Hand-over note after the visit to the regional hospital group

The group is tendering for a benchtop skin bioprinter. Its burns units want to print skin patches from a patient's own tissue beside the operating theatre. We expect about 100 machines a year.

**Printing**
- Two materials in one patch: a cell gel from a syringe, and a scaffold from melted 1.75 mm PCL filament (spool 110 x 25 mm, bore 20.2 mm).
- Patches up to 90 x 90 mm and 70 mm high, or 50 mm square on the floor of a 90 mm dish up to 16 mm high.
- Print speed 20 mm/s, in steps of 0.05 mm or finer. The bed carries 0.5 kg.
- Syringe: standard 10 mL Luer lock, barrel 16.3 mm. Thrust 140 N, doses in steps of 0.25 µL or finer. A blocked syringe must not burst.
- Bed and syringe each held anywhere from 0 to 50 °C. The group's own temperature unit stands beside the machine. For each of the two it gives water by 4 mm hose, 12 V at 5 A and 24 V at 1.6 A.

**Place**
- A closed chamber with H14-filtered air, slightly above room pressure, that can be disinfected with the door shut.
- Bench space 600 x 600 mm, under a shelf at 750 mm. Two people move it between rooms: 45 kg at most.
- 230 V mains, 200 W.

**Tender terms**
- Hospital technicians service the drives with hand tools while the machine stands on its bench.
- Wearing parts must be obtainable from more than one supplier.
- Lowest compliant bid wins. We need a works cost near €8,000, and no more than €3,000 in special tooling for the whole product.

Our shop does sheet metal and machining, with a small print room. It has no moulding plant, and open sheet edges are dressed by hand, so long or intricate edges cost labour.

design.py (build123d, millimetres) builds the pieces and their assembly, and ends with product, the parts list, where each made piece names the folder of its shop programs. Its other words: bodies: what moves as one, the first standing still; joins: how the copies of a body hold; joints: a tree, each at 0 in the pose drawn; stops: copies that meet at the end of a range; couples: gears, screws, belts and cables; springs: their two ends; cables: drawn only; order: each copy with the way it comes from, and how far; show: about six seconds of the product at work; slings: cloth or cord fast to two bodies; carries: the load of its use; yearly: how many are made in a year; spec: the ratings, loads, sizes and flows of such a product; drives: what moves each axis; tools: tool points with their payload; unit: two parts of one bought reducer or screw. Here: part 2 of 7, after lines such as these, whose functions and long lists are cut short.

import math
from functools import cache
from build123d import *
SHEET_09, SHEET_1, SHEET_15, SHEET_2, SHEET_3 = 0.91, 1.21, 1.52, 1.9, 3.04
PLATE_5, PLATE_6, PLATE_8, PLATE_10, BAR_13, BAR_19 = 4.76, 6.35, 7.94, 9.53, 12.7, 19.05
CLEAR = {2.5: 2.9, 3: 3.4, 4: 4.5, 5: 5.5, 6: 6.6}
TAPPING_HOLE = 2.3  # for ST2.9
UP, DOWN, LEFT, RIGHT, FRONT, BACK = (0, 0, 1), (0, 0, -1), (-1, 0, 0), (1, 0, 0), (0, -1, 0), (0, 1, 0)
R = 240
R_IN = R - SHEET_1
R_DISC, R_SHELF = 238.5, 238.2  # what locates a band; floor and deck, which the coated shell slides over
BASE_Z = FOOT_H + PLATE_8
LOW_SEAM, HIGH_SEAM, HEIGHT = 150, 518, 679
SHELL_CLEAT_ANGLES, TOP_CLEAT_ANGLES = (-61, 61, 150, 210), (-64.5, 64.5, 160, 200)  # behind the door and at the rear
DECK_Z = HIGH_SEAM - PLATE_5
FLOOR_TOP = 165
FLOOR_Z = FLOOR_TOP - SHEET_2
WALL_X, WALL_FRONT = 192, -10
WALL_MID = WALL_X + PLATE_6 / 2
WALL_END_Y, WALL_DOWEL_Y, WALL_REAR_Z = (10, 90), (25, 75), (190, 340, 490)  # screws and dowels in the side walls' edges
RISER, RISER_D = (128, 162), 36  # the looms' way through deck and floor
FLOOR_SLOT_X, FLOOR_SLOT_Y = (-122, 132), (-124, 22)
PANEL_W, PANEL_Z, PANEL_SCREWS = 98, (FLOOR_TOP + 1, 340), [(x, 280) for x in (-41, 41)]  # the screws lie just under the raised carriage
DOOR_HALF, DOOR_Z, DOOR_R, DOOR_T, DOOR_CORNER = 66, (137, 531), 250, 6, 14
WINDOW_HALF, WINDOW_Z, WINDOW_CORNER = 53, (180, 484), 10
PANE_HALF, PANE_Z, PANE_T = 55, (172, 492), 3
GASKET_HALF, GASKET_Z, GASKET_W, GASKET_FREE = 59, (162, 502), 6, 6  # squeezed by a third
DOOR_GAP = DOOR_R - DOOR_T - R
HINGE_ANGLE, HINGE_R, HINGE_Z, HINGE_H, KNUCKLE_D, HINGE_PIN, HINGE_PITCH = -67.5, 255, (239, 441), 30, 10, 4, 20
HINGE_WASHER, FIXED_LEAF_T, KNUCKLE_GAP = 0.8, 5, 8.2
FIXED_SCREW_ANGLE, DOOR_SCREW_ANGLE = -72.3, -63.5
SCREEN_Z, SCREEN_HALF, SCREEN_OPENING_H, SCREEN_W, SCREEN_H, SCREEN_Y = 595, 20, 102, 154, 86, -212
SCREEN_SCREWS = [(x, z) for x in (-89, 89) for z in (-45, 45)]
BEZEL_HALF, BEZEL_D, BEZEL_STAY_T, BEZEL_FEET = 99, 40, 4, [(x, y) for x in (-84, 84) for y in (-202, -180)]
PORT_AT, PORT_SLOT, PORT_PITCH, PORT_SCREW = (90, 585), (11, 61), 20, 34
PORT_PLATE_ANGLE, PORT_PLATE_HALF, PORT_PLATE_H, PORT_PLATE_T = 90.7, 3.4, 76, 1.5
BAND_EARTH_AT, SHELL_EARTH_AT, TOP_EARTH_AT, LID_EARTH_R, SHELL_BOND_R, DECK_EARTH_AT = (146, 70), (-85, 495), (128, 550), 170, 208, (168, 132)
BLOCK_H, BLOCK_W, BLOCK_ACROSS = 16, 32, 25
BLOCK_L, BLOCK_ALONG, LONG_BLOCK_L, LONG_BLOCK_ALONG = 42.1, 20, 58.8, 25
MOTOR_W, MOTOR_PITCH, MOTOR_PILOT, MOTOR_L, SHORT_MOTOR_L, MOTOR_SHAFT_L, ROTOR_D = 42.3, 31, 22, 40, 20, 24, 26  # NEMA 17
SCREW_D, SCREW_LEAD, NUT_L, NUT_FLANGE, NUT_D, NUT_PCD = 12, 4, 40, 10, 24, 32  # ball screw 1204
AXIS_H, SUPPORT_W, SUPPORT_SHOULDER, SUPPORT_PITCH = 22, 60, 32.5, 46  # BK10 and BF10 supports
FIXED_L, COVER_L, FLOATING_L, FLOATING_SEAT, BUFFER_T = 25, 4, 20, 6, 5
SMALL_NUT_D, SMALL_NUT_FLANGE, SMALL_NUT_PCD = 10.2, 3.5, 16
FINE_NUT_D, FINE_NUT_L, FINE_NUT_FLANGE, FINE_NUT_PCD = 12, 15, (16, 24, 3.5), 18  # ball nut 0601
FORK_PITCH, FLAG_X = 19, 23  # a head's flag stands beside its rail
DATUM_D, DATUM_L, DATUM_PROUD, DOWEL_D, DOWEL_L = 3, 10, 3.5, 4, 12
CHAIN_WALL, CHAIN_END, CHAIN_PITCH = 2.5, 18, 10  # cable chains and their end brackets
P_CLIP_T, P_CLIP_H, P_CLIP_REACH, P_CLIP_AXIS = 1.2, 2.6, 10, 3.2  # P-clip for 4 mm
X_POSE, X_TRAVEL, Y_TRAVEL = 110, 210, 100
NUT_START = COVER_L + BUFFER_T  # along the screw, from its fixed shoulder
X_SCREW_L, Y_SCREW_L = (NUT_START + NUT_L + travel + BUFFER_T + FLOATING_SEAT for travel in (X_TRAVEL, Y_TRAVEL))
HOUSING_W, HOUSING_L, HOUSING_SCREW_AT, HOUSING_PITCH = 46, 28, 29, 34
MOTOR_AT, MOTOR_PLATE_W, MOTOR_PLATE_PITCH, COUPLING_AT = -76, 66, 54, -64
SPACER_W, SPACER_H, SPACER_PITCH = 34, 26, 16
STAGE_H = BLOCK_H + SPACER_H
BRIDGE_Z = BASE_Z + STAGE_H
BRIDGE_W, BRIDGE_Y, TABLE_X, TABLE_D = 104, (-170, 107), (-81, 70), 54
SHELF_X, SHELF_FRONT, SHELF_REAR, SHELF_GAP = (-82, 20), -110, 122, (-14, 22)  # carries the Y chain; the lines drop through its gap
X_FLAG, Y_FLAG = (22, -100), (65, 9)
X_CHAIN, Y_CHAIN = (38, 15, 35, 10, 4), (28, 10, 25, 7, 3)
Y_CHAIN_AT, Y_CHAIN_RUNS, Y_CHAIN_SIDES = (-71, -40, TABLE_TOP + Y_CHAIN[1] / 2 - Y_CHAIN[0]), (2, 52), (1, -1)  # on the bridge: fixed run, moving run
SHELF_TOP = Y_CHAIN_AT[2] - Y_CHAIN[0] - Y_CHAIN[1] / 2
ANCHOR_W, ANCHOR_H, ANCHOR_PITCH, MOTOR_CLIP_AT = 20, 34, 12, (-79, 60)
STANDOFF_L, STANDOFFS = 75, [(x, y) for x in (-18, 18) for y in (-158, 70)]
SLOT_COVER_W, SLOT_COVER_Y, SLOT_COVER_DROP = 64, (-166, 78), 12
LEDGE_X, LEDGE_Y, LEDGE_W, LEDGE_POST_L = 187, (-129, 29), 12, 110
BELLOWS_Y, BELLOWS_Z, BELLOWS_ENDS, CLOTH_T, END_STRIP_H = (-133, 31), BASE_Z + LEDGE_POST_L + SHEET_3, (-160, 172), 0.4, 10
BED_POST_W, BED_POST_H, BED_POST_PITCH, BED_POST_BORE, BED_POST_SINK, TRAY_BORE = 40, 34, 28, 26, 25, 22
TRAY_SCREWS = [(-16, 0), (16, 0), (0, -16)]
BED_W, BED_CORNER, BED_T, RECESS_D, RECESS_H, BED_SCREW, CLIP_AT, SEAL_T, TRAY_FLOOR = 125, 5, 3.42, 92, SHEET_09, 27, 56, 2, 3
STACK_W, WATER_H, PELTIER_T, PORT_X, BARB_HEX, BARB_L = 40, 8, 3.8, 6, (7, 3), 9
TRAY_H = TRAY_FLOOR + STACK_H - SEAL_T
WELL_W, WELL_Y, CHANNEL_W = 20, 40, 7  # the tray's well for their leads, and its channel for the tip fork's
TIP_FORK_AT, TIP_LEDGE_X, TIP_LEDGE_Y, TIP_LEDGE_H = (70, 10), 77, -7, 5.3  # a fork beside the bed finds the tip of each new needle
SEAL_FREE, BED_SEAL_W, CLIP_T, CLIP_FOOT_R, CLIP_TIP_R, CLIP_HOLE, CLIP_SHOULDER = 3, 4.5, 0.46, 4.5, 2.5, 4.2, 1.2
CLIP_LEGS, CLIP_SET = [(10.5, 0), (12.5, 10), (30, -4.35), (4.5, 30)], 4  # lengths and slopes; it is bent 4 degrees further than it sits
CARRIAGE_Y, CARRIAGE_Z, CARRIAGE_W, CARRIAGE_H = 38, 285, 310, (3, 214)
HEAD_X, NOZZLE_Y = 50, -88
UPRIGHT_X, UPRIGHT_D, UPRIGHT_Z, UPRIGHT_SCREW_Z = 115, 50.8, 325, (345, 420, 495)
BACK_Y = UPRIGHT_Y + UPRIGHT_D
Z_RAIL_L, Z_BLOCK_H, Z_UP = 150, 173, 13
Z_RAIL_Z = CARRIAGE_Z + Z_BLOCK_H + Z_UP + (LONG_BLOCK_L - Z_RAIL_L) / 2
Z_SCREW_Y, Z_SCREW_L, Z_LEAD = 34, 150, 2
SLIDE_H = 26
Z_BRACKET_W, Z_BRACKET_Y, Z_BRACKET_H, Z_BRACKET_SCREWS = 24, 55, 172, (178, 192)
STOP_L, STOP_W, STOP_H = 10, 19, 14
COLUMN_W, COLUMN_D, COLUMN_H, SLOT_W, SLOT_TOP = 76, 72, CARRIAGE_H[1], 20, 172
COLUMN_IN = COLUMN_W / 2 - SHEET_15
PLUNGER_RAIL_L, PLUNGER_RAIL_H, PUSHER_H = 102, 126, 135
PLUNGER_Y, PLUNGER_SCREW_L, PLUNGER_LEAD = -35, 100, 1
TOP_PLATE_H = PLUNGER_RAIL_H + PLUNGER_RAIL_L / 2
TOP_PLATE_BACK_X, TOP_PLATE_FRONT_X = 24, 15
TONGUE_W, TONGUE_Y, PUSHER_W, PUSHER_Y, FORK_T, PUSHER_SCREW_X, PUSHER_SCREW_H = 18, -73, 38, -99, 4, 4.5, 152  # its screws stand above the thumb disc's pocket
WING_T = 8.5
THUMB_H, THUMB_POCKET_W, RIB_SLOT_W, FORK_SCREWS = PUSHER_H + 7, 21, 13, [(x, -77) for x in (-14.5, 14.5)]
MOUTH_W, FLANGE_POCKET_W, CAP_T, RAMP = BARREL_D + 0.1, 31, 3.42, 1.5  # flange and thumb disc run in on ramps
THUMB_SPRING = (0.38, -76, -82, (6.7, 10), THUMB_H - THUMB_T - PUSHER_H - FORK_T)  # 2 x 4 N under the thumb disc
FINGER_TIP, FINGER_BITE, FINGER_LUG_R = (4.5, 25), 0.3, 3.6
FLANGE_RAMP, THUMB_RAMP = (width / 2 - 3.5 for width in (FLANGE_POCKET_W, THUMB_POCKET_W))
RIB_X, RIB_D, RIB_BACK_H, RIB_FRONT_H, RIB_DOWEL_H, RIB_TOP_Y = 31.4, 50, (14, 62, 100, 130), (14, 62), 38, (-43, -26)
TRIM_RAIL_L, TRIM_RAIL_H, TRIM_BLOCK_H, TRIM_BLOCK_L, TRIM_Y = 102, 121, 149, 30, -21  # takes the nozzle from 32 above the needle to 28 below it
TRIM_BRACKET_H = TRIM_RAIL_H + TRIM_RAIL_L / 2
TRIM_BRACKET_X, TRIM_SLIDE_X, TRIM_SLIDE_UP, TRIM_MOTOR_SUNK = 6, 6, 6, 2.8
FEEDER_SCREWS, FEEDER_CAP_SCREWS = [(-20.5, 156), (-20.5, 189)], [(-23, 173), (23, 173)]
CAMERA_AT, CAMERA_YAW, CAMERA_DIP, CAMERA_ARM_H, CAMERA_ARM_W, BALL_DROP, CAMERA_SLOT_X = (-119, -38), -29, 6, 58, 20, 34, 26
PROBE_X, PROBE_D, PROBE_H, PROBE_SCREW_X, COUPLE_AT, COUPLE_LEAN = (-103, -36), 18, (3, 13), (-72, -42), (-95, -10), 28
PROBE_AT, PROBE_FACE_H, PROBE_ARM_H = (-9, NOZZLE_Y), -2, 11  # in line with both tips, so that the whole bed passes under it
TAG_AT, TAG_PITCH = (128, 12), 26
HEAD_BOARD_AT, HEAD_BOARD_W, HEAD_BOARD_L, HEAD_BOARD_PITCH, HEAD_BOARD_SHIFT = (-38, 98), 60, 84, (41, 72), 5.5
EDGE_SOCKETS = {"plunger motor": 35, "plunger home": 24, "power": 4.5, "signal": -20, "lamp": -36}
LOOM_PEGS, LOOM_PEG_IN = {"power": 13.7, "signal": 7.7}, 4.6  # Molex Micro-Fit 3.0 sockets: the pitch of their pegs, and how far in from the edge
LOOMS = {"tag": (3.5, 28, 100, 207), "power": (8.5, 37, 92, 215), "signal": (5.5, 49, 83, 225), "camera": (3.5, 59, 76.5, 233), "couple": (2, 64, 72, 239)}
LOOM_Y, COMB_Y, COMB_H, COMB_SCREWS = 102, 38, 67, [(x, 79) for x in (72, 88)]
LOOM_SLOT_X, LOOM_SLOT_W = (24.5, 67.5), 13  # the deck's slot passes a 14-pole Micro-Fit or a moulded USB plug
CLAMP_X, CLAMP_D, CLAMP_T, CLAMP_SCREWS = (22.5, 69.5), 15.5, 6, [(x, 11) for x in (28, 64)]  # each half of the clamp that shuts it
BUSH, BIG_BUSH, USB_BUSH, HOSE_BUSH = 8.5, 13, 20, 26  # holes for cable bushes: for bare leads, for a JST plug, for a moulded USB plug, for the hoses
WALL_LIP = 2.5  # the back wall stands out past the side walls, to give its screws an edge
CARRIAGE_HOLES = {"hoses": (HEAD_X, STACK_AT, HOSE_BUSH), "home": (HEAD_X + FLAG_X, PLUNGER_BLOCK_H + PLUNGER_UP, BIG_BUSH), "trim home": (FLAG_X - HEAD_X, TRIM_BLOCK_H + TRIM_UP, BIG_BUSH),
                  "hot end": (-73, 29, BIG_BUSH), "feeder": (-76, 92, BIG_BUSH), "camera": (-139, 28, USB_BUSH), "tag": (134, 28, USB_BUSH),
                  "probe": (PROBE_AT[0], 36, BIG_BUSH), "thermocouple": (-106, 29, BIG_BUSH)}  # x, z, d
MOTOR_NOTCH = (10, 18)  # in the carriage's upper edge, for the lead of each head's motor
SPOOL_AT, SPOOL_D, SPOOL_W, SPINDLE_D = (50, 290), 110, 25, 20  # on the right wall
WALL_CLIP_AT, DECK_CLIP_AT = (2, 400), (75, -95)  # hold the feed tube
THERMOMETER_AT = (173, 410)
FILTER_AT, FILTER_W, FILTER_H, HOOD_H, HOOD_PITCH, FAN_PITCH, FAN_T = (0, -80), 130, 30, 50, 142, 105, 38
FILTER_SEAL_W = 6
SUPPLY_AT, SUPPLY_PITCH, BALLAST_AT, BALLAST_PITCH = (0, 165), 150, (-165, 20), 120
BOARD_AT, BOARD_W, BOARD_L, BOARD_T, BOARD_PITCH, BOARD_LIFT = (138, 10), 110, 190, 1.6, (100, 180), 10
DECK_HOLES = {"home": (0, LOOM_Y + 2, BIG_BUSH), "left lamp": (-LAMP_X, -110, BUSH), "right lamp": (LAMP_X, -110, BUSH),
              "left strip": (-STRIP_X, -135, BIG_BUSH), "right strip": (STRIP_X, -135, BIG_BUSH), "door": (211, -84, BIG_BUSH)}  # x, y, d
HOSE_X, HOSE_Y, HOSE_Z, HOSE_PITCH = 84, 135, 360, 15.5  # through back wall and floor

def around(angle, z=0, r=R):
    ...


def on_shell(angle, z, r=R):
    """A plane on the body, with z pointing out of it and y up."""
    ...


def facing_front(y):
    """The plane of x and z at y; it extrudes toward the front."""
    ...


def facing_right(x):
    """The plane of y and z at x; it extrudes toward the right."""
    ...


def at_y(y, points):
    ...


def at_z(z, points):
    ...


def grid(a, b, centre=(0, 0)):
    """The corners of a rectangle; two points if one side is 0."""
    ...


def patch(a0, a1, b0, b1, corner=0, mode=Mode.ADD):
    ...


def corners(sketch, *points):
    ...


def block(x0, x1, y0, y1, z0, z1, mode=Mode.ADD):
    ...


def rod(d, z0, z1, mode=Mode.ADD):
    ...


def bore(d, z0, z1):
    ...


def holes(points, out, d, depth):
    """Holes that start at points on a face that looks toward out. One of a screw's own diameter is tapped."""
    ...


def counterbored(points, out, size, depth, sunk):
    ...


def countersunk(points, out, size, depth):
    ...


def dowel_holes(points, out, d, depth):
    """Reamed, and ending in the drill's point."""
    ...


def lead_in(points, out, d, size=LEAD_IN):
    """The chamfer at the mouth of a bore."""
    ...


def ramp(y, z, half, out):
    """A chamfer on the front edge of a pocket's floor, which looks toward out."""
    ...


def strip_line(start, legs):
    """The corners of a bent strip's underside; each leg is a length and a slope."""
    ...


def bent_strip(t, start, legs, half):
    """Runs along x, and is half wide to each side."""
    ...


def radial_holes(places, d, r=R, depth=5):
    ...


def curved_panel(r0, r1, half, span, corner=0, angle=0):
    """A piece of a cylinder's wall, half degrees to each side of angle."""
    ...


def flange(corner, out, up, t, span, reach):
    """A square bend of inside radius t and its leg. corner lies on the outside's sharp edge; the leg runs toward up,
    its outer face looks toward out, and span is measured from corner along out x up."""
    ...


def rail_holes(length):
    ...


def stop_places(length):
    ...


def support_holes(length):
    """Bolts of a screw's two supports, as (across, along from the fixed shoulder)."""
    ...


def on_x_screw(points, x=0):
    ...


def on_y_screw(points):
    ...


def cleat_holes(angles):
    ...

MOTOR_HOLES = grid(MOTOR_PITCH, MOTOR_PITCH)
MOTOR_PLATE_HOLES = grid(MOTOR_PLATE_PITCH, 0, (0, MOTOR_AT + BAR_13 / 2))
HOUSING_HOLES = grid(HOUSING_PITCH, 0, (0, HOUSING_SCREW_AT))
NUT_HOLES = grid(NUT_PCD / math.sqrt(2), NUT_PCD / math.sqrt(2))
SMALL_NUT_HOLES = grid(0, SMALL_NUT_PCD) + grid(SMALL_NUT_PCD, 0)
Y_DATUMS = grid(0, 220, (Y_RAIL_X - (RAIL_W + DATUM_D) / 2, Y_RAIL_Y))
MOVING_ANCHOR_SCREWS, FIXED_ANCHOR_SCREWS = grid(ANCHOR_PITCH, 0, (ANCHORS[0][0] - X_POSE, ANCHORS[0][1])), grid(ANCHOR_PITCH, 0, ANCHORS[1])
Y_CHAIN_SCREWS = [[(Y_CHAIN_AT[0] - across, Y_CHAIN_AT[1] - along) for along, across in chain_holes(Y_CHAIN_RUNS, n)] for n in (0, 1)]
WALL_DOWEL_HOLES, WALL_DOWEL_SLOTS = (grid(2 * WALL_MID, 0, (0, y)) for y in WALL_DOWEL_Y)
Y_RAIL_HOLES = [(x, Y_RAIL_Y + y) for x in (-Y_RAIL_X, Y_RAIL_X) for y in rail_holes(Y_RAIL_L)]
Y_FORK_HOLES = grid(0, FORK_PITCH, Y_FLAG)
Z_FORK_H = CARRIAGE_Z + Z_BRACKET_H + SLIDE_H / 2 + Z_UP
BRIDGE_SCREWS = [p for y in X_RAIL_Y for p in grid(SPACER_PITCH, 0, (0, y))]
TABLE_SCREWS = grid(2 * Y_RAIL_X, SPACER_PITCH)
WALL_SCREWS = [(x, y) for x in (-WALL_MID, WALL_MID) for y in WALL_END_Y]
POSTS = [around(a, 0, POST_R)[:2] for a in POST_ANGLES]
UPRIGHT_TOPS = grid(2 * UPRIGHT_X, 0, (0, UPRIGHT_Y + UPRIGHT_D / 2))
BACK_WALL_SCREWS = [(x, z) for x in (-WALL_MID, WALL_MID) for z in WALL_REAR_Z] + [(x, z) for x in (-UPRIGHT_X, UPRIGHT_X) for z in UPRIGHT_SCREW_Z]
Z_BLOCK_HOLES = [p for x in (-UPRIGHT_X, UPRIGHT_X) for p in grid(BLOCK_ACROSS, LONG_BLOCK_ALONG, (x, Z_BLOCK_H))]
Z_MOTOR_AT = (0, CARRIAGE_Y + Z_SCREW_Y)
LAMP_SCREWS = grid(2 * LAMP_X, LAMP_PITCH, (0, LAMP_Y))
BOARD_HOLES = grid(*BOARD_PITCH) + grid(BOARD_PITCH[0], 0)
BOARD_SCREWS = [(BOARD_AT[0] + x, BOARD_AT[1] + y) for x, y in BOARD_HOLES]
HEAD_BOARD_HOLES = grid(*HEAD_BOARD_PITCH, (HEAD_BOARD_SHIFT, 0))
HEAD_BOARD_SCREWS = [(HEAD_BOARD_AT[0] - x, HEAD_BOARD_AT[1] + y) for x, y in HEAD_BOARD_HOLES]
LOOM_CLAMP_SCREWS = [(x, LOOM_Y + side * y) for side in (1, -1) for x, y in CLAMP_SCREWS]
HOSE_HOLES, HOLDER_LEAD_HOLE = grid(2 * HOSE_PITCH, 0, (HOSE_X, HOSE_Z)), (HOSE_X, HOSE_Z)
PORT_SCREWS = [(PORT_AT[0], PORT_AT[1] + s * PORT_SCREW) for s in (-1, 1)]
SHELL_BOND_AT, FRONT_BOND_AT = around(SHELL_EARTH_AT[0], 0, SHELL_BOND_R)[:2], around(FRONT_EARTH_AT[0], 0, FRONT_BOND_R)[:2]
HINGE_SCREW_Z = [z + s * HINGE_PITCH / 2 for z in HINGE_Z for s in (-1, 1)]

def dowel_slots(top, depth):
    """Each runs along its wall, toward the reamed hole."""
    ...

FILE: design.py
def side_wall():
    """Stands on the base plate and carries the deck; drawn from the middle of its thickness."""
    height = DECK_Z - BASE_Z
    with BuildPart() as wall:
        with BuildSketch(facing_right(-PLATE_6 / 2)):
            patch(WALL_FRONT, BACK_Y, 0, height)
        extrude(amount=PLATE_6)
        holes([(0, y, 0) for y in WALL_END_Y], DOWN, 4, 13)
        holes([(0, y, height) for y in WALL_END_Y], UP, 4, 13)
        for z, out in ((0, DOWN), (height, UP)):
            dowel_holes([(0, y, z) for y in WALL_DOWEL_Y], out, DATUM_D, 7)
        holes([(0, BACK_Y, z - BASE_Z) for z in WALL_REAR_Z], BACK, 4, 13)
    return wall.part


def make_left_wall():
    return side_wall()


def make_right_wall():
    with BuildPart() as wall:
        add(side_wall())
        holes([(PLATE_6 / 2, SPOOL_AT[0], SPOOL_AT[1] - BASE_Z)], RIGHT, 3, PLATE_6)
        holes([(PLATE_6 / 2, WALL_CLIP_AT[0] + P_CLIP_REACH, WALL_CLIP_AT[1] - BASE_Z)], RIGHT, 4, PLATE_6)
    return wall.part


def make_back_wall():
    with BuildPart() as wall:
        with BuildSketch(facing_front(PLATE_5)):
            patch(-WALL_X - PLATE_6 - WALL_LIP, WALL_X + PLATE_6 + WALL_LIP, FLOOR_TOP, DECK_Z)
            patch(-32, 32, PANEL_Z[0] + 30, PANEL_Z[1] - 20, 8, Mode.SUBTRACT)  # service opening
            with Locations(*HOSE_HOLES):
                Circle(BUSH / 2, mode=Mode.SUBTRACT)
            with Locations(HOLDER_LEAD_HOLE):
                Circle(BIG_BUSH / 2, mode=Mode.SUBTRACT)
            with Locations(THERMOMETER_AT):
                Circle(3.5, mode=Mode.SUBTRACT)
        extrude(amount=PLATE_5)
        holes(at_y(0, BACK_WALL_SCREWS), FRONT, CLEAR[4], PLATE_5)
        holes(at_y(0, grid(22, 0, THERMOMETER_AT)), FRONT, CLEAR[3], PLATE_5)
        holes(at_y(0, PANEL_SCREWS + grid(0, FORK_PITCH, (0, Z_FORK_H))), FRONT, 3, PLATE_5)
    return wall.part


def make_service_panel():
    with BuildPart() as panel:
        with BuildSketch(facing_front(0)):
            patch(-PANEL_W / 2, PANEL_W / 2, *PANEL_Z, 2)
            with Locations(*PANEL_SCREWS):
                Circle(CLEAR[3] / 2, mode=Mode.SUBTRACT)
        extrude(amount=SHEET_2)
    return panel.part


def make_floor():
    with BuildPart() as floor:
        with BuildSketch():
            Circle(R_SHELF)
            patch(*FLOOR_SLOT_X, *FLOOR_SLOT_Y, 2, Mode.SUBTRACT)
            for x in (-WALL_MID, WALL_MID):
                patch(x - PLATE_6 / 2 - 0.4, x + PLATE_6 / 2 + 0.4, WALL_FRONT - 0.4, BACK_Y + 0.4, mode=Mode.SUBTRACT)
            with Locations((-30, 165)), GridLocations(14, 0, 12, 1):  # return air
                SlotOverall(50, 6, rotation=90, mode=Mode.SUBTRACT)
            with Locations((HOSE_X, HOSE_Y)):
                SlotOverall(3 * HOSE_PITCH + 2, 14, mode=Mode.SUBTRACT)
            with Locations(RISER):
                Circle(RISER_D / 2, mode=Mode.SUBTRACT)
            with Locations(*POSTS):
                Circle(CLEAR[4] / 2, mode=Mode.SUBTRACT)
        extrude(amount=SHEET_2)
    return floor.part


def make_floor_post():
    with BuildPart() as post:
        rod(BAR_13, 0, FLOOR_Z - BASE_Z)
        holes([(0, 0, 0)], DOWN, 4, 13)
        holes([(0, 0, FLOOR_Z - BASE_Z)], UP, 4, 13)
    return post.part


def make_bellows_anchor():
    """An angle under the floor, whose leg faces +x."""
    half = (BELLOWS_Y[1] - BELLOWS_Y[0]) / 2
    with BuildPart() as anchor:
        block(-16, -2 * SHEET_2, -half, half, -SHEET_2, 0)
        flange((0, 0, 0), RIGHT, DOWN, SHEET_2, (-half, half), 14)
    return anchor.part


def make_bellows_ledge():
    """The pleats slide on two of these."""
    with BuildPart() as ledge:
        with BuildSketch():
            RectangleRounded(2 * LEDGE_X + 9, LEDGE_W, 2)
            with GridLocations(2 * LEDGE_X, 0, 2, 1):
                Circle(CLEAR[4] / 2, mode=Mode.SUBTRACT)
        extrude(amount=SHEET_3)
    return ledge.part


def make_deck():
    """The chamber's ceiling."""
    with BuildPart() as deck:
        with BuildSketch():
            Circle(R_SHELF)
            with Locations(FILTER_AT), GridLocations(15, 0, 8, 1):
                SlotOverall(114, 9, rotation=90, mode=Mode.SUBTRACT)
            for x, y, d in [(*RISER, RISER_D), (*Z_MOTOR_AT, MOTOR_PILOT + 0.4), *DECK_HOLES.values()]:
                with Locations((x, y)):
                    Circle(d / 2, mode=Mode.SUBTRACT)
            patch(*LOOM_SLOT_X, LOOM_Y - LOOM_SLOT_W / 2, LOOM_Y + LOOM_SLOT_W / 2, 2, Mode.SUBTRACT)
        extrude(amount=PLATE_5)
        chamfer(deck.edges().filter_by(GeomType.CIRCLE).group_by(Axis.Z)[-1].sort_by(SortBy.RADIUS)[-1], RAMP)  # leads the shell on
        holes(at_z(PLATE_5, WALL_SCREWS + UPRIGHT_TOPS + cleat_holes(SHELL_CLEAT_ANGLES + TOP_CLEAT_ANGLES) + grid(SUPPLY_PITCH, 0, SUPPLY_AT)), UP, CLEAR[4], PLATE_5)
        holes(at_z(PLATE_5, grid(MOTOR_PITCH, MOTOR_PITCH, Z_MOTOR_AT) + LAMP_SCREWS), UP, CLEAR[3], PLATE_5)
        holes(at_z(PLATE_5, grid(HOOD_PITCH, HOOD_PITCH, FILTER_AT) + BEZEL_FEET + [DECK_EARTH_AT, SHELL_BOND_AT, (DECK_CLIP_AT[0] + P_CLIP_REACH, DECK_CLIP_AT[1])]), UP, 4, PLATE_5)
        holes(at_z(PLATE_5, WALL_DOWEL_HOLES), UP, DATUM_D, PLATE_5)
        dowel_slots(PLATE_5, PLATE_5)
        holes(at_z(PLATE_5, BOARD_SCREWS + LOOM_CLAMP_SCREWS + grid(0, BALLAST_PITCH, BALLAST_AT)), UP, 3, PLATE_5)
    return deck.part


def make_loom_clamp():
    """Two of them, one turned over, shut the deck's slot round the looms once their plugs are through."""
    with BuildPart() as clamp:
        with BuildSketch():
            patch(*CLAMP_X, 0, CLAMP_D)
            for d, x, _, _ in LOOMS.values():
                with Locations((x, 0)):
                    Circle(d / 2, mode=Mode.SUBTRACT)
            with Locations(*CLAMP_SCREWS):
                Circle(CLEAR[3] / 2, mode=Mode.SUBTRACT)
        extrude(amount=CLAMP_T / 2, both=True)
    return clamp.part


def make_filter_seal():
    """Foam under the filter's frame, squeezed by a third."""
    with BuildPart() as seal:
        with BuildSketch():
            RectangleRounded(FILTER_W, FILTER_W, 2)
            RectangleRounded(FILTER_W - 2 * FILTER_SEAL_W, FILTER_W - 2 * FILTER_SEAL_W, 2, mode=Mode.SUBTRACT)
        extrude(amount=SEAL_FREE)
    return seal.part


def make_filter_hood():
    """Presses the filter on its seal and carries the fan."""
    ledge = SEAL_T + FILTER_H
    with BuildPart() as hood:
        with BuildSketch():
            RectangleRounded(FILTER_W + 8, FILTER_W + 8, 4)
            with GridLocations(HOOD_PITCH, HOOD_PITCH, 2, 2):
                Circle(7)
        extrude(amount=HOOD_H)
        block(-FILTER_W / 2 - 0.4, FILTER_W / 2 + 0.4, -FILTER_W / 2 - 0.4, FILTER_W / 2 + 0.4, 0, ledge, Mode.SUBTRACT)
        with Locations((0, 0, ledge)):
            Cone(63, 58, HOOD_H - ledge, align=(Align.CENTER, Align.CENTER, Align.MIN), mode=Mode.SUBTRACT)
        holes(at_z(HOOD_H, grid(HOOD_PITCH, HOOD_PITCH)), UP, 4.8, HOOD_H)
        holes(at_z(HOOD_H, grid(FAN_PITCH, FAN_PITCH)), UP, 5, 12)  # for M4 heat-set inserts
    return hood.part


def make_screen_bezel():
    """Stands on the deck; its mouth follows the top band. Drawn from the middle of the screen."""
    mouth = 2 * R_IN * math.sin(math.radians(SCREEN_HALF))
    foot = HIGH_SEAM - SCREEN_Z
    with BuildPart() as bezel:
        with BuildSketch(facing_front(0)):
            patch(-BEZEL_HALF, BEZEL_HALF, foot, 57)
        extrude(amount=3)
        with BuildSketch(facing_front(0)):
            Rectangle(mouth + 6, SCREEN_OPENING_H + 6)
            with Locations(*SCREEN_SCREWS):
                Rectangle(12, 9)
        extrude(amount=30)
        with Locations((0, -SCREEN_Y, 0)):
            Cylinder(R_DISC, 200, mode=Mode.INTERSECT)
        with BuildSketch(facing_front(3)):
            RectangleRounded(mouth, SCREEN_OPENING_H, 2)
        extrude(amount=30, mode=Mode.SUBTRACT)
        block(-SCREEN_W / 2, SCREEN_W / 2, -3, 0, -SCREEN_H / 2, SCREEN_H / 2, Mode.SUBTRACT)
        block(-BEZEL_HALF, BEZEL_HALF, 0, BEZEL_D, foot, foot + 5)
        for x, top in ((-BEZEL_HALF, 57), (BEZEL_HALF - BEZEL_STAY_T, 57), (-32, -54), (32 - BEZEL_STAY_T, -54)):  # a stay at each side, two ribs under the screen
            with BuildSketch(facing_right(x)):
                Polygon((0, foot), (BEZEL_D, foot), (BEZEL_D, foot + 5), (6, top), (0, top), align=None)
            extrude(amount=BEZEL_STAY_T, dir=RIGHT)
        holes([(x, y - SCREEN_Y, foot + 5) for x, y in BEZEL_FEET], UP, 4.8, 5)
        holes(at_y(0, SCREEN_SCREWS), BACK, TAPPING_HOLE, 12)
    return bezel.part


def make_port_plate():
    with BuildPart() as plate:
        add(curved_panel(R, R + PORT_PLATE_T, PORT_PLATE_HALF, (PORT_AT[1] - PORT_PLATE_H / 2, PORT_AT[1] + PORT_PLATE_H / 2), 2, PORT_PLATE_ANGLE))
        with BuildSketch(on_shell(*PORT_AT)):
            RectangleRounded(*PORT_SLOT, 1)
        extrude(amount=4, both=True, mode=Mode.SUBTRACT)
        radial_holes(PORT_SCREWS, CLEAR[3], R + PORT_PLATE_T)
    return plate.part


def make_control_board():
    with BuildPart() as board:
        with BuildSketch():
            Rectangle(BOARD_W, BOARD_L)
            with Locations(*BOARD_HOLES):
                Circle(1.6, mode=Mode.SUBTRACT)
        extrude(amount=BOARD_T)
    return board.part


def make_carriage_board():
    """Shares the two looms out to the heads' plugs, and carries the nozzle heater's cut-out."""
    with BuildPart() as board:
        with BuildSketch():
            Rectangle(HEAD_BOARD_W, HEAD_BOARD_L)
            with Locations(*HEAD_BOARD_HOLES):
                Circle(1.6, mode=Mode.SUBTRACT)
            with Locations(*[peg for name, pitch in LOOM_PEGS.items() for peg in grid(0, pitch, (LOOM_PEG_IN - HEAD_BOARD_W / 2, EDGE_SOCKETS[name]))]):
                Circle(1.5, mode=Mode.SUBTRACT)
        extrude(amount=BOARD_T)
    return board.part


# ---------------------------------------------------------------- door
def make_door_frame():
    with BuildPart() as frame:
        add(curved_panel(DOOR_R - DOOR_T, DOOR_R, DOOR_HALF, DOOR_Z, DOOR_CORNER))
        add(curved_panel(DOOR_R - DOOR_T - 1, DOOR_R + 1, WINDOW_HALF, WINDOW_Z, WINDOW_CORNER), mode=Mode.SUBTRACT)
        radial_holes([(DOOR_SCREW_ANGLE, z) for z in HINGE_SCREW_Z], CLEAR[3], DOOR_R, DOOR_T + 1)
    return frame.part


def make_window():
    with BuildPart() as pane:
        add(curved_panel(DOOR_R - DOOR_T - PANE_T, DOOR_R - DOOR_T, PANE_HALF, PANE_Z, WINDOW_CORNER))
    return pane.part


def make_door_gasket():
    """At its free thickness, centred in the gap that squeezes it."""
    inner = R + (DOOR_GAP - GASKET_FREE) / 2
    with BuildPart() as gasket:
        add(curved_panel(inner, inner + GASKET_FREE, GASKET_HALF, GASKET_Z, WINDOW_CORNER + GASKET_W))
        add(curved_panel(inner - 1, inner + GASKET_FREE + 1, GASKET_HALF - math.degrees(GASKET_W / R), (GASKET_Z[0] + GASKET_W, GASKET_Z[1] - GASKET_W), WINDOW_CORNER), mode=Mode.SUBTRACT)
    return gasket.part


def leaf_holes(angle, r, d, depth):
    """Radial holes in a hinge leaf, whose pin stands at the origin with the body's axis toward +y."""
    out = around(angle - HINGE_ANGLE, 0, 1)
    holes([(out[0] * r, HINGE_R + out[1] * r, z) for z in (-HINGE_PITCH / 2, HINGE_PITCH / 2)], out, d, depth)


def make_fixed_leaf():
    with BuildPart() as leaf:
        with BuildSketch(Plane.XY.offset(-HINGE_H / 2)) as outline:
            patch(-27, -12, 0, 20)
            with Locations((0, HINGE_R)):
                Circle(R + FIXED_LEAF_T, mode=Mode.INTERSECT)
            patch(-12, 0, 0, 20)
            Circle(KNUCKLE_D / 2)
            with Locations((0, HINGE_R)):
                Circle(R, mode=Mode.SUBTRACT)
            fillet(corners(outline, (-12, 10), (-5, 0), (0, 5)), 3.3)
        extrude(amount=HINGE_H)
        block(-KNUCKLE_GAP, 6, -6, 16, -HINGE_WASHER / 2, HINGE_H / 2, Mode.SUBTRACT)
        bore(HINGE_PIN, -HINGE_H / 2, 0)
        leaf_holes(FIXED_SCREW_ANGLE, R + FIXED_LEAF_T + 1, CLEAR[3], FIXED_LEAF_T + 2)
    return leaf.part


def make_door_leaf():
    with BuildPart() as leaf:
        with BuildSketch(Plane.XY.offset(-HINGE_H / 2)) as outline:
            patch(0, 25, 0, 10)
            with Locations((0, HINGE_R)):
                Circle(DOOR_R, mode=Mode.SUBTRACT)
            Circle(KNUCKLE_D / 2 - 0.02)
            fillet(corners(outline, (5, 0)), 3.3)
        extrude(amount=HINGE_H)
        block(-6, KNUCKLE_GAP, -6, 6, -HINGE_H / 2, HINGE_WASHER / 2, Mode.SUBTRACT)
        bore(HINGE_PIN + 0.1, 0, HINGE_H / 2)
        lead_in([(0, 0, HINGE_WASHER / 2)], DOWN, HINGE_PIN + 0.1)
        leaf_holes(DOOR_SCREW_ANGLE, HINGE_R + 2, 3, 8)
    return leaf.part


# ---------------------------------------------------------------- bed stage
def make_rail_spacer():
    with BuildPart() as spacer:
        with BuildSketch():
            RectangleRounded(SPACER_W, SPACER_W, 2)
        extrude(amount=SPACER_H)
        counterbored(at_z(SPACER_H, grid(BLOCK_ALONG, BLOCK_ACROSS)), UP, 3, SPACER_H, 4.5)
        holes(at_z(SPACER_H, grid(SPACER_PITCH, 0)), UP, 4, 13)
    return spacer.part


def make_nut_housing():
    """Drawn about the screw's axis, y up, from the face that takes the nut's flange."""
    top = STAGE_H - AXIS_H
    with BuildPart() as housing:
        with BuildSketch():
            patch(-HOUSING_W / 2, HOUSING_W / 2, -17, top, 2)
            Circle(NUT_D / 2 + 0.05, mode=Mode.SUBTRACT)
        extrude(amount=-HOUSING_L)
        holes(at_z(0, NUT_HOLES), UP, 4, 14)
        lead_in([(0, 0, 0)], UP, NUT_D + 0.1)
        holes([(x, top, z - (NUT_START + NUT_L - NUT_FLANGE)) for x, z in HOUSING_HOLES], BACK, 5, 14)
    return housing.part


def make_motor_plate():
    """Drawn about the motor's axis, y up, from the motor's face."""
    with BuildPart() as plate:
        with BuildSketch():
            Rectangle(MOTOR_PLATE_W, 2 * AXIS_H)
            Circle(MOTOR_PILOT / 2 + 0.05, mode=Mode.SUBTRACT)
        extrude(amount=BAR_13)
        counterbored(at_z(BAR_13, MOTOR_HOLES), UP, 3, BAR_13, 4.5)
        lead_in([(0, 0, 0)], DOWN, MOTOR_PILOT + 0.1)
        counterbored([(x, AXIS_H, z - MOTOR_AT) for x, z in MOTOR_PLATE_HOLES], BACK, 5, 2 * AXIS_H, 6)
    return plate.part


def make_buffer():
    with BuildPart() as ring:
        with BuildSketch():
            Circle(NUT_D / 2)
            Circle(SCREW_D / 2 + 1.5, mode=Mode.SUBTRACT)
        extrude(amount=BUFFER_T)
    return ring.part

def make_bridge():
    with BuildPart() as bridge:
        with BuildSketch() as outline:
            patch(-BRIDGE_W / 2, BRIDGE_W / 2, *BRIDGE_Y)
            patch(0, Y_FLAG[0] + 5, Y_FLAG[1] - 15, Y_FLAG[1] + 15)
            patch(*SHELF_X, SHELF_FRONT, SHELF_GAP[0])
            patch(*SHELF_X, SHELF_GAP[1], SHELF_REAR)
            fillet(outline.vertices(), 4)
        extrude(amount=PLATE_8)
        block(SHELF_X[0], Y_CHAIN_AT[0] + Y_CHAIN[2] / 2 + 0.5, SHELF_FRONT, SHELF_GAP[0], SHELF_TOP - BRIDGE_Z, PLATE_8, Mode.SUBTRACT)  # the Y chain's bed
        counterbored(at_z(PLATE_8, BRIDGE_SCREWS), UP, 4, PLATE_8, 4.4)
        counterbored(at_z(PLATE_8, on_x_screw(HOUSING_HOLES, X_POSE)), UP, 5, PLATE_8, 5.2)
        holes(at_z(PLATE_8, on_y_screw(support_holes(Y_SCREW_L))), UP, 6, PLATE_8)
        holes(at_z(PLATE_8, on_y_screw(MOTOR_PLATE_HOLES)), UP, 5, PLATE_8)
        holes(at_z(PLATE_8, STANDOFFS + [(MOTOR_CLIP_AT[0] + P_CLIP_REACH, MOTOR_CLIP_AT[1])]), UP, 4, PLATE_8)
        holes(at_z(PLATE_8, Y_RAIL_HOLES + Y_FORK_HOLES + [X_FLAG]), UP, 3, PLATE_8)
        holes(at_z(PLATE_8, Y_DATUMS), UP, DATUM_D, PLATE_8)
        holes(at_z(PLATE_8, MOVING_ANCHOR_SCREWS + Y_CHAIN_SCREWS[0]), UP, CLEAR[3], PLATE_8)
    return bridge.part


def make_table():
    with BuildPart() as table:
        with BuildSketch():
            patch(*TABLE_X, -TABLE_D / 2, TABLE_D / 2, 4)
        extrude(amount=PLATE_8)
        counterbored(at_z(PLATE_8, TABLE_SCREWS), UP, 4, PLATE_8, 4.4)
        counterbored(at_z(PLATE_8, on_y_screw(HOUSING_HOLES)), UP, 5, PLATE_8, 5.2)
        holes(at_z(PLATE_8, grid(BED_POST_PITCH, BED_POST_PITCH)), UP, 4, PLATE_8)
        holes(at_z(PLATE_8, [Y_FLAG] + Y_CHAIN_SCREWS[1]), UP, 3, PLATE_8)
    return table.part


def make_chain_anchor():
    """One stands on the base plate and one hangs under the bridge; each takes an end of the X chain."""
    with BuildPart() as anchor:
        block(-ANCHOR_W / 2, ANCHOR_W / 2, -PLATE_8 / 2, PLATE_8 / 2, 0, ANCHOR_H)
        holes(at_z(0, grid(ANCHOR_PITCH, 0)), DOWN, 3, 11)
        holes(at_y(PLATE_8 / 2, grid(0, CHAIN_PITCH, (0, STAGE_H / 2))), BACK, 3, PLATE_8)
    return anchor.part


def make_bed_post():
    """Open to the rear for the bed's hoses and leads."""
    with BuildPart() as post:
        with BuildSketch():
            RectangleRounded(BED_POST_W, BED_POST_W, 2)
            Circle(BED_POST_BORE / 2, mode=Mode.SUBTRACT)
            patch(-8.5, 8.5, 0, BED_POST_W, mode=Mode.SUBTRACT)
        extrude(amount=BED_POST_H)
        counterbored(at_z(BED_POST_H, grid(BED_POST_PITCH, BED_POST_PITCH)), UP, 4, BED_POST_H, BED_POST_SINK)
        holes(at_z(BED_POST_H, TRAY_SCREWS), UP, 3, 10)
    return post.part


def make_slot_cover():
    """Rides on the bridge between the two bellows."""
    t, half = SHEET_15, SLOT_COVER_W / 2
    with BuildPart() as cover:
        with BuildSketch(Plane.XY.offset(-t)):
            patch(2 * t - half, half - 2 * t, *SLOT_COVER_Y)
            patch(-BED_POST_W / 2 - 1, BED_POST_W / 2 + 1, -Y_TRAVEL - BED_POST_W / 2 - 1, BED_POST_W / 2 + 1, 1, Mode.SUBTRACT)
            with Locations(*STANDOFFS):
                Circle(CLEAR[4] / 2, mode=Mode.SUBTRACT)
        extrude(amount=t)
        flange((half, 0, 0), RIGHT, DOWN, t, SLOT_COVER_Y, SLOT_COVER_DROP)
        flange((-half, 0, 0), LEFT, DOWN, t, (-SLOT_COVER_Y[1], -SLOT_COVER_Y[0]), SLOT_COVER_DROP)
    return cover.part


# ---------------------------------------------------------------- bed
BED_SCREWS, CLIP_SCREWS = grid(2 * BED_SCREW, 2 * BED_SCREW), grid(2 * CLIP_AT, 2 * CLIP_AT)


def stack_pocket(centre=(0, 0)):
    """Its corners are relieved for the square thermoelectric element."""
    with Locations(centre):
        RectangleRounded(STACK_W + 0.6, STACK_W + 0.6, 3.5)
        with GridLocations(STACK_W - 4, STACK_W - 4, 2, 2):
            Circle(3.5)


def make_bed_tray():
    """Insulates the cold plate, houses the thermal stack and carries the tip fork."""
    half = STACK_W / 2 + 0.3
    with BuildPart() as tray:
        with BuildSketch():
            RectangleRounded(BED_W, BED_W, BED_CORNER)
        extrude(amount=TRAY_H)
        with BuildSketch() as ledge:
            RectangleRounded(BED_W, BED_W, BED_CORNER)
            patch(0, TIP_LEDGE_X, TIP_LEDGE_Y, WELL_Y)
            fillet([v for v in ledge.vertices() if v.X > 0 and TIP_LEDGE_Y - 1 < v.Y < WELL_Y + 1], 3.5)
        extrude(amount=TIP_LEDGE_H)
        with BuildSketch():
            Circle(TRAY_BORE / 2)
            patch(-PORT_X, PORT_X, 0, half + 9, 3.5)  # for the leads
        extrude(amount=TRAY_H, mode=Mode.SUBTRACT)
        with BuildSketch(Plane.XY.offset(TRAY_FLOOR)):
            stack_pocket()
            patch(-WELL_W / 2, WELL_W / 2, 0, WELL_Y, 3.5)
        extrude(amount=TRAY_H, mode=Mode.SUBTRACT)
        block(0, TIP_LEDGE_X, WELL_Y - CHANNEL_W, WELL_Y, TIP_LEDGE_H, TRAY_H, Mode.SUBTRACT)
        with BuildSketch(Plane.XY.offset(TRAY_FLOOR + WATER_H)):
            patch(-half - 1.2, half + 1.2, half - 9, half + 9, 3.5)  # for the module's two leads
        extrude(amount=TRAY_H, mode=Mode.SUBTRACT)
        countersunk(at_z(TRAY_FLOOR, TRAY_SCREWS), UP, 3, TRAY_FLOOR)
        holes(at_z(TRAY_H, BED_SCREWS), UP, 3, TRAY_H)
        holes(at_z(TIP_LEDGE_H, grid(0, FORK_PITCH, TIP_FORK_AT)), UP, 3, TIP_LEDGE_H)
    return tray.part


def make_bed_seal():
    """Closed-cell foam keeps dew from the stack; four spacers set its squeeze at a third."""
    with BuildPart() as seal:
        with BuildSketch():
            RectangleRounded(BED_W, BED_W, BED_CORNER)
            RectangleRounded(BED_W - 2 * BED_SEAL_W, BED_W - 2 * BED_SEAL_W, 1, mode=Mode.SUBTRACT)
        extrude(amount=SEAL_FREE)
    return seal.part


def make_bed_plate():
    with BuildPart() as plate:
        with BuildSketch():
            RectangleRounded(BED_W, BED_W, BED_CORNER)
        extrude(amount=BED_T)
        bore(RECESS_D, BED_T - RECESS_H, BED_T)  # takes a 90 mm Petri dish (ISO 24998), or the insert
        countersunk(at_z(BED_T - RECESS_H, BED_SCREWS), UP, 3, BED_T)
        holes(at_z(BED_T, CLIP_SCREWS), UP, 3, BED_T)
    return plate.part


def make_bed_insert():
    """Fills the recess, which leaves a flat of 103 square between the parked clips."""
    with BuildPart() as insert:
        with BuildSketch():
            Circle(RECESS_D / 2 - 0.2)
            with Locations((0, -RECESS_D / 2)):
                Circle(2, mode=Mode.SUBTRACT)
        extrude(amount=RECESS_H)
    return insert.part


CLIP_REACH = strip_line(-CLIP_FOOT_R, CLIP_LEGS)[-1].X - CLIP_TIP_R - CLIP_T


def make_bed_clip():
    """A spring finger with a turned-up tip; it swivels from the bed's edge onto a film or slide."""
    with BuildPart() as clip:
        bent_strip(CLIP_T, -CLIP_FOOT_R, CLIP_LEGS, CLIP_FOOT_R)
        with BuildSketch():
            Circle(CLIP_FOOT_R)
            with Locations((CLIP_REACH, 0)):
                Circle(CLIP_TIP_R)
            make_hull()
            Circle(CLIP_HOLE / 2, mode=Mode.SUBTRACT)
        extrude(amount=CLIP_FOOT_R, both=True, mode=Mode.INTERSECT)
    return clip.part


def make_water_block():
    """A winding channel between two M5 ports."""
    way = [(-PORT_X, 0), (-PORT_X, 13), (-14.5, 13), (-14.5, -13), (14.5, -13), (14.5, 13), (PORT_X, 13), (PORT_X, 0)]
    with BuildPart() as body:
        with BuildSketch():
            RectangleRounded(STACK_W, STACK_W, 4)
        extrude(amount=WATER_H)
        with BuildSketch(Plane.XY.offset(WATER_H)):
            for a, b in zip(way, way[1:]):
                with Locations(((a[0] + b[0]) / 2, (a[1] + b[1]) / 2)):
                    SlotCenterToCenter(math.dist(a, b), 5.5, rotation=90 * (a[0] == b[0]))
        extrude(amount=-3.5, mode=Mode.SUBTRACT)
        holes(at_z(0, grid(2 * PORT_X, 0)), DOWN, 5, WATER_H)
    return body.part


def make_water_lid():
    with BuildPart() as lid:
        with BuildSketch():
            RectangleRounded(STACK_W, STACK_W, 4)
        extrude(amount=SHEET_15)
    return lid.part


# ---------------------------------------------------------------- Z axis
def make_upright():
    """Drawn from its front face."""
    with BuildPart() as upright:
        with BuildSketch(Plane.XY.offset(UPRIGHT_Z)):
            patch(-BAR_19 / 2, BAR_19 / 2, 0, UPRIGHT_D)
        extrude(amount=DECK_Z - UPRIGHT_Z)
        holes([(0, 0, Z_RAIL_Z + z) for z in rail_holes(Z_RAIL_L) + stop_places(Z_RAIL_L)], FRONT, 3, 10)
        holes([(0, UPRIGHT_D, z) for z in UPRIGHT_SCREW_Z], BACK, 4, 13)
        holes([(0, UPRIGHT_D / 2, DECK_Z)], UP, 4, 13)
    return upright.part


def make_rail_stop():
    """Butts on the end of a rail."""
    with BuildPart() as stop:
        with BuildSketch():
            RectangleRounded(STOP_L, STOP_W, 1)
        extrude(amount=STOP_H)
        counterbored([(0, 0, STOP_H)], UP, 3, STOP_H, 3.5)
    return stop.part


def of_syringe(points):
    return [(x + HEAD_X, z) for x, z in points]


def of_filament(points):
    return [(x - HEAD_X, z) for x, z in points]


PLUNGER_RAIL_HOLES = [(HEAD_X, PLUNGER_RAIL_H + z) for z in rail_holes(PLUNGER_RAIL_L)]
TRIM_RAIL_HOLES = [(-HEAD_X, TRIM_RAIL_H + z) for z in rail_holes(TRIM_RAIL_L)]
HEAD_STOPS = [(HEAD_X, PLUNGER_RAIL_H + stop_places(PLUNGER_RAIL_L)[0]), (-HEAD_X, TRIM_RAIL_H + stop_places(TRIM_RAIL_L)[0])]
PLUNGER_FORK_AT, TRIM_FORK_AT = CARRIAGE_HOLES["home"][:2], CARRIAGE_HOLES["trim home"][:2]
RIB_BACK_SCREWS, RIB_FRONT_SCREWS, RIB_TOP_SCREWS, RIB_DOWELS = ([(x, v) for x in (-RIB_X, RIB_X) for v in row] for row in (RIB_BACK_H, RIB_FRONT_H, RIB_TOP_Y, [RIB_DOWEL_H]))
TOP_PLATE_SCREWS = grid(2 * TOP_PLATE_BACK_X, 0, (HEAD_X, TOP_PLATE_H + PLATE_10 / 2))
TRIM_BRACKET_SCREWS = grid(2 * TRIM_BRACKET_X, 0, (-HEAD_X, TRIM_BRACKET_H + PLATE_10 / 2))
CAMERA_ARM_SCREWS = grid(11, 0, (CAMERA_AT[0], CAMERA_ARM_H + PLATE_10 / 2))
PROBE_SCREWS = [(x, sum(PROBE_H) / 2) for x in PROBE_SCREW_X]
PROBE_ARM_SCREWS = grid(6.5, 0, (PROBE_AT[0], PROBE_ARM_H + BAR_13 / 2))


def make_carriage_plate():
    with BuildPart() as plate:
        with BuildSketch(facing_front(PLATE_6)):
            patch(-CARRIAGE_W / 2, CARRIAGE_W / 2, *CARRIAGE_H, 3)
            with Locations(*grid(2 * HEAD_X, 0, (0, CARRIAGE_H[1]))):
                SlotOverall(2 * MOTOR_NOTCH[1], MOTOR_NOTCH[0], rotation=90, mode=Mode.SUBTRACT)
            for x, z, d in [*CARRIAGE_HOLES.values(), *[(x, z, 8) for x, z in of_filament(FEEDER_SCREWS)]]:
                with Locations((x, z)):
                    Circle(d / 2, mode=Mode.SUBTRACT)
        extrude(amount=PLATE_6)
        counterbored(at_y(0, Z_BLOCK_HOLES), FRONT, 3, PLATE_6, 3.5)
        countersunk([(0, 0, z) for z in Z_BRACKET_SCREWS], FRONT, 4, PLATE_6)
        holes(at_y(0, TOP_PLATE_SCREWS + of_syringe(RIB_BACK_SCREWS)), FRONT, CLEAR[4], PLATE_6)
        holes(at_y(0, TRIM_BRACKET_SCREWS + CAMERA_ARM_SCREWS + PROBE_ARM_SCREWS), FRONT, CLEAR[3], PLATE_6)
        holes(at_y(0, PLUNGER_RAIL_HOLES + TRIM_RAIL_HOLES + HEAD_STOPS + PROBE_SCREWS + grid(0, FORK_PITCH, PLUNGER_FORK_AT) + grid(0, FORK_PITCH, TRIM_FORK_AT)
                   + COMB_SCREWS + grid(TAG_PITCH, 0, TAG_AT) + HEAD_BOARD_SCREWS), FRONT, 3, PLATE_6)
    return plate.part


def make_z_bracket():
    """Carries the Z nut behind the carriage."""
    front, rear = PLATE_6 - Z_SCREW_Y, Z_BRACKET_Y - Z_SCREW_Y
    with BuildPart() as bracket:
        with BuildSketch():
            patch(-Z_BRACKET_W / 2, Z_BRACKET_W / 2, front, rear, 2)
        extrude(amount=SLIDE_H)
        bore(SMALL_NUT_D + 0.2, 0, SLIDE_H)
        lead_in([(0, 0, SLIDE_H)], UP, SMALL_NUT_D + 0.2)
        holes(at_z(SLIDE_H, SMALL_NUT_HOLES), UP, 3.5, SLIDE_H)
        holes([(0, front, z - Z_BRACKET_H) for z in Z_BRACKET_SCREWS], FRONT, 4, 14)
        holes([(0, rear, SLIDE_H / 2)], BACK, 3, 8)
    return bracket.part


def make_loom_comb():
    """Grips the looms behind the carriage, and holds their loops behind the bed's path."""
    left, right = COMB_SCREWS[0][0] - 4, COMB_SCREWS[1][0] + 4
    with BuildPart() as comb:
        with BuildSketch(Plane.XY.offset(COMB_H)):
            patch(left, right, PLATE_6, COMB_Y)
            patch(left, LOOMS["tag"][2] + 4, COMB_Y - 10, COMB_Y + 6)
            for d, _, x, _ in LOOMS.values():
                with Locations((x, COMB_Y)):
                    Circle(d / 2, mode=Mode.SUBTRACT)
                patch(x - 0.4 * d, x + 0.4 * d, COMB_Y, COMB_Y + 6, mode=Mode.SUBTRACT)
        extrude(amount=6)
        block(left, right, PLATE_6, PLATE_6 + 4, COMB_H, COMB_SCREWS[0][1] + 4)
        holes(at_y(PLATE_6 + 4, COMB_SCREWS), BACK, CLEAR[3], 4)
    return comb.part


# ---------------------------------------------------------------- syringe head
def make_top_plate():
    """Carries the plunger's motor and ends its travel."""
    front = SHEET_15 - COLUMN_D
    with BuildPart() as plate:
        with BuildSketch():
            patch(0.3 - COLUMN_IN, COLUMN_IN - 0.3, front, 0, 2)
            patch(-3.5, 3.5, PLUNGER_Y, 0, mode=Mode.SUBTRACT)  # lets the screw in with its ball nut on
            with Locations((0, PLUNGER_Y)):
                Circle(MOTOR_PILOT / 2 + 0.1, mode=Mode.SUBTRACT)
        extrude(amount=PLATE_10)
        counterbored(at_z(0, grid(MOTOR_PITCH, MOTOR_PITCH, (0, PLUNGER_Y))), DOWN, 3, PLATE_10, 3.3)
        lead_in([(0, PLUNGER_Y, PLATE_10)], UP, MOTOR_PILOT + 0.2)
        holes(at_z(PLATE_10, RIB_TOP_SCREWS), UP, CLEAR[4], PLATE_10)
        holes([(x - HEAD_X, 0, PLATE_10 / 2) for x, _ in TOP_PLATE_SCREWS], BACK, 4, 14)
        holes(at_y(front, grid(2 * TOP_PLATE_FRONT_X, 0, (0, PLATE_10 / 2))), FRONT, 3, 9)
    return plate.part


def make_column_rib():
    """Two of them close the plunger's thrust from top plate to holder."""
    with BuildPart() as rib:
        with BuildSketch(facing_right(-PLATE_10 / 2)) as outline:
            patch(-RIB_D, 0, CARRIAGE_H[0], TOP_PLATE_H)
            notch = (-BLOCK_H - 1, PLUNGER_FORK_AT[1] - 15)  # clears the home fork
            patch(notch[0], 0, notch[1], TOP_PLATE_H, mode=Mode.SUBTRACT)
            fillet(corners(outline, notch), 4)
        extrude(amount=PLATE_10)
        holes([(0, 0, z) for z in RIB_BACK_H], BACK, 4, 13)
        holes([(0, -RIB_D, z) for z in RIB_FRONT_H], FRONT, 4, 13)
        dowel_holes([(0, -RIB_D, RIB_DOWEL_H)], FRONT, DOWEL_D, 8)
        holes([(0, y, TOP_PLATE_H) for y in RIB_TOP_Y], UP, 4, 13)
    return rib.part


def make_plunger_slide():
    """Sits on the rail's carriage, takes the nut, and reaches through the column's slot."""
    with BuildPart() as slide:
        with BuildSketch():
            patch(-17, FLAG_X + 3, -BLOCK_H - WING_T, -BLOCK_H)
            patch(-TONGUE_W / 2, TONGUE_W / 2, TONGUE_Y, -BLOCK_H)
        extrude(amount=SLIDE_H)
        holes([(0, PLUNGER_Y, SLIDE_H)], UP, FINE_NUT_D + 0.1, SLIDE_H)
        lead_in([(0, PLUNGER_Y, SLIDE_H)], UP, FINE_NUT_D + 0.1)
        holes(at_z(SLIDE_H, grid(0, FINE_NUT_PCD, (0, PLUNGER_Y))), UP, CLEAR[3], SLIDE_H)
        holes(at_y(-BLOCK_H - WING_T, grid(BLOCK_ACROSS, BLOCK_ALONG, (0, SLIDE_H / 2))), FRONT, CLEAR[3], WING_T)
        holes(at_y(TONGUE_Y, grid(2 * PUSHER_SCREW_X, 0, (0, PUSHER_SCREW_H - PUSHER_H))), FRONT, 3, 12)
        holes([(FLAG_X, -BLOCK_H, SLIDE_H / 2)], BACK, 3, WING_T)
    return slide.part


def make_pusher():
    with BuildPart() as pusher:
        with BuildSketch(Plane.XY.offset(FORK_T)):
            patch(-PUSHER_W / 2, PUSHER_W / 2, PUSHER_Y, TONGUE_Y, 1.5)
        extrude(amount=SLIDE_H - FORK_T)
        with BuildSketch(Plane.XY.offset(FORK_T)):
            front_pocket(THUMB_POCKET_W, NOZZLE_Y + THUMB_POCKET_W / 2)
        extrude(amount=THUMB_H - PUSHER_H - FORK_T, mode=Mode.SUBTRACT)
        ramp(PUSHER_Y, THUMB_H - PUSHER_H, THUMB_RAMP, DOWN)
        counterbored(at_y(PUSHER_Y, grid(2 * PUSHER_SCREW_X, 0, (0, PUSHER_SCREW_H - PUSHER_H))), FRONT, 3, TONGUE_Y - PUSHER_Y, 4)
        holes(at_z(FORK_T, FORK_SCREWS), DOWN, 3, 9)
    return pusher.part


def front_slot(width, centre=NOZZLE_Y, mode=Mode.ADD):
    """A round-ended slot that is open to the front."""
    with Locations((0, centre - 20)):
        SlotCenterToCenter(40, width, rotation=90, mode=mode)


def front_pocket(width, back):
    patch(-width / 2, width / 2, PUSHER_Y - 10, back, 3.5)


def make_pusher_fork():
    """Clamps the thumb spring under the pusher, and backs it up when the plunger is drawn hard."""
    t = FORK_T - THUMB_SPRING[0]
    with BuildPart() as fork:
        with BuildSketch():
            patch(-PUSHER_W / 2, PUSHER_W / 2, PUSHER_Y, TONGUE_Y, 1.5)
            front_slot(RIB_SLOT_W, mode=Mode.SUBTRACT)
        extrude(amount=t)
        with BuildSketch(Plane.XY.offset(t)):
            front_pocket(THUMB_POCKET_W, THUMB_SPRING[1])
        extrude(amount=-1, mode=Mode.SUBTRACT)
        countersunk(at_z(0, FORK_SCREWS), DOWN, 3, t)
    return fork.part


def finger_legs(spring, screws):
    """From the back of a finger spring to its tip."""
    _, _, bend, _, drop = spring
    run, fall = bend - NOZZLE_Y, drop + FINGER_BITE
    return [(screws[0][1] + FINGER_LUG_R - bend, 0), (math.hypot(run, fall), -math.degrees(math.atan2(fall, run))), FINGER_TIP]
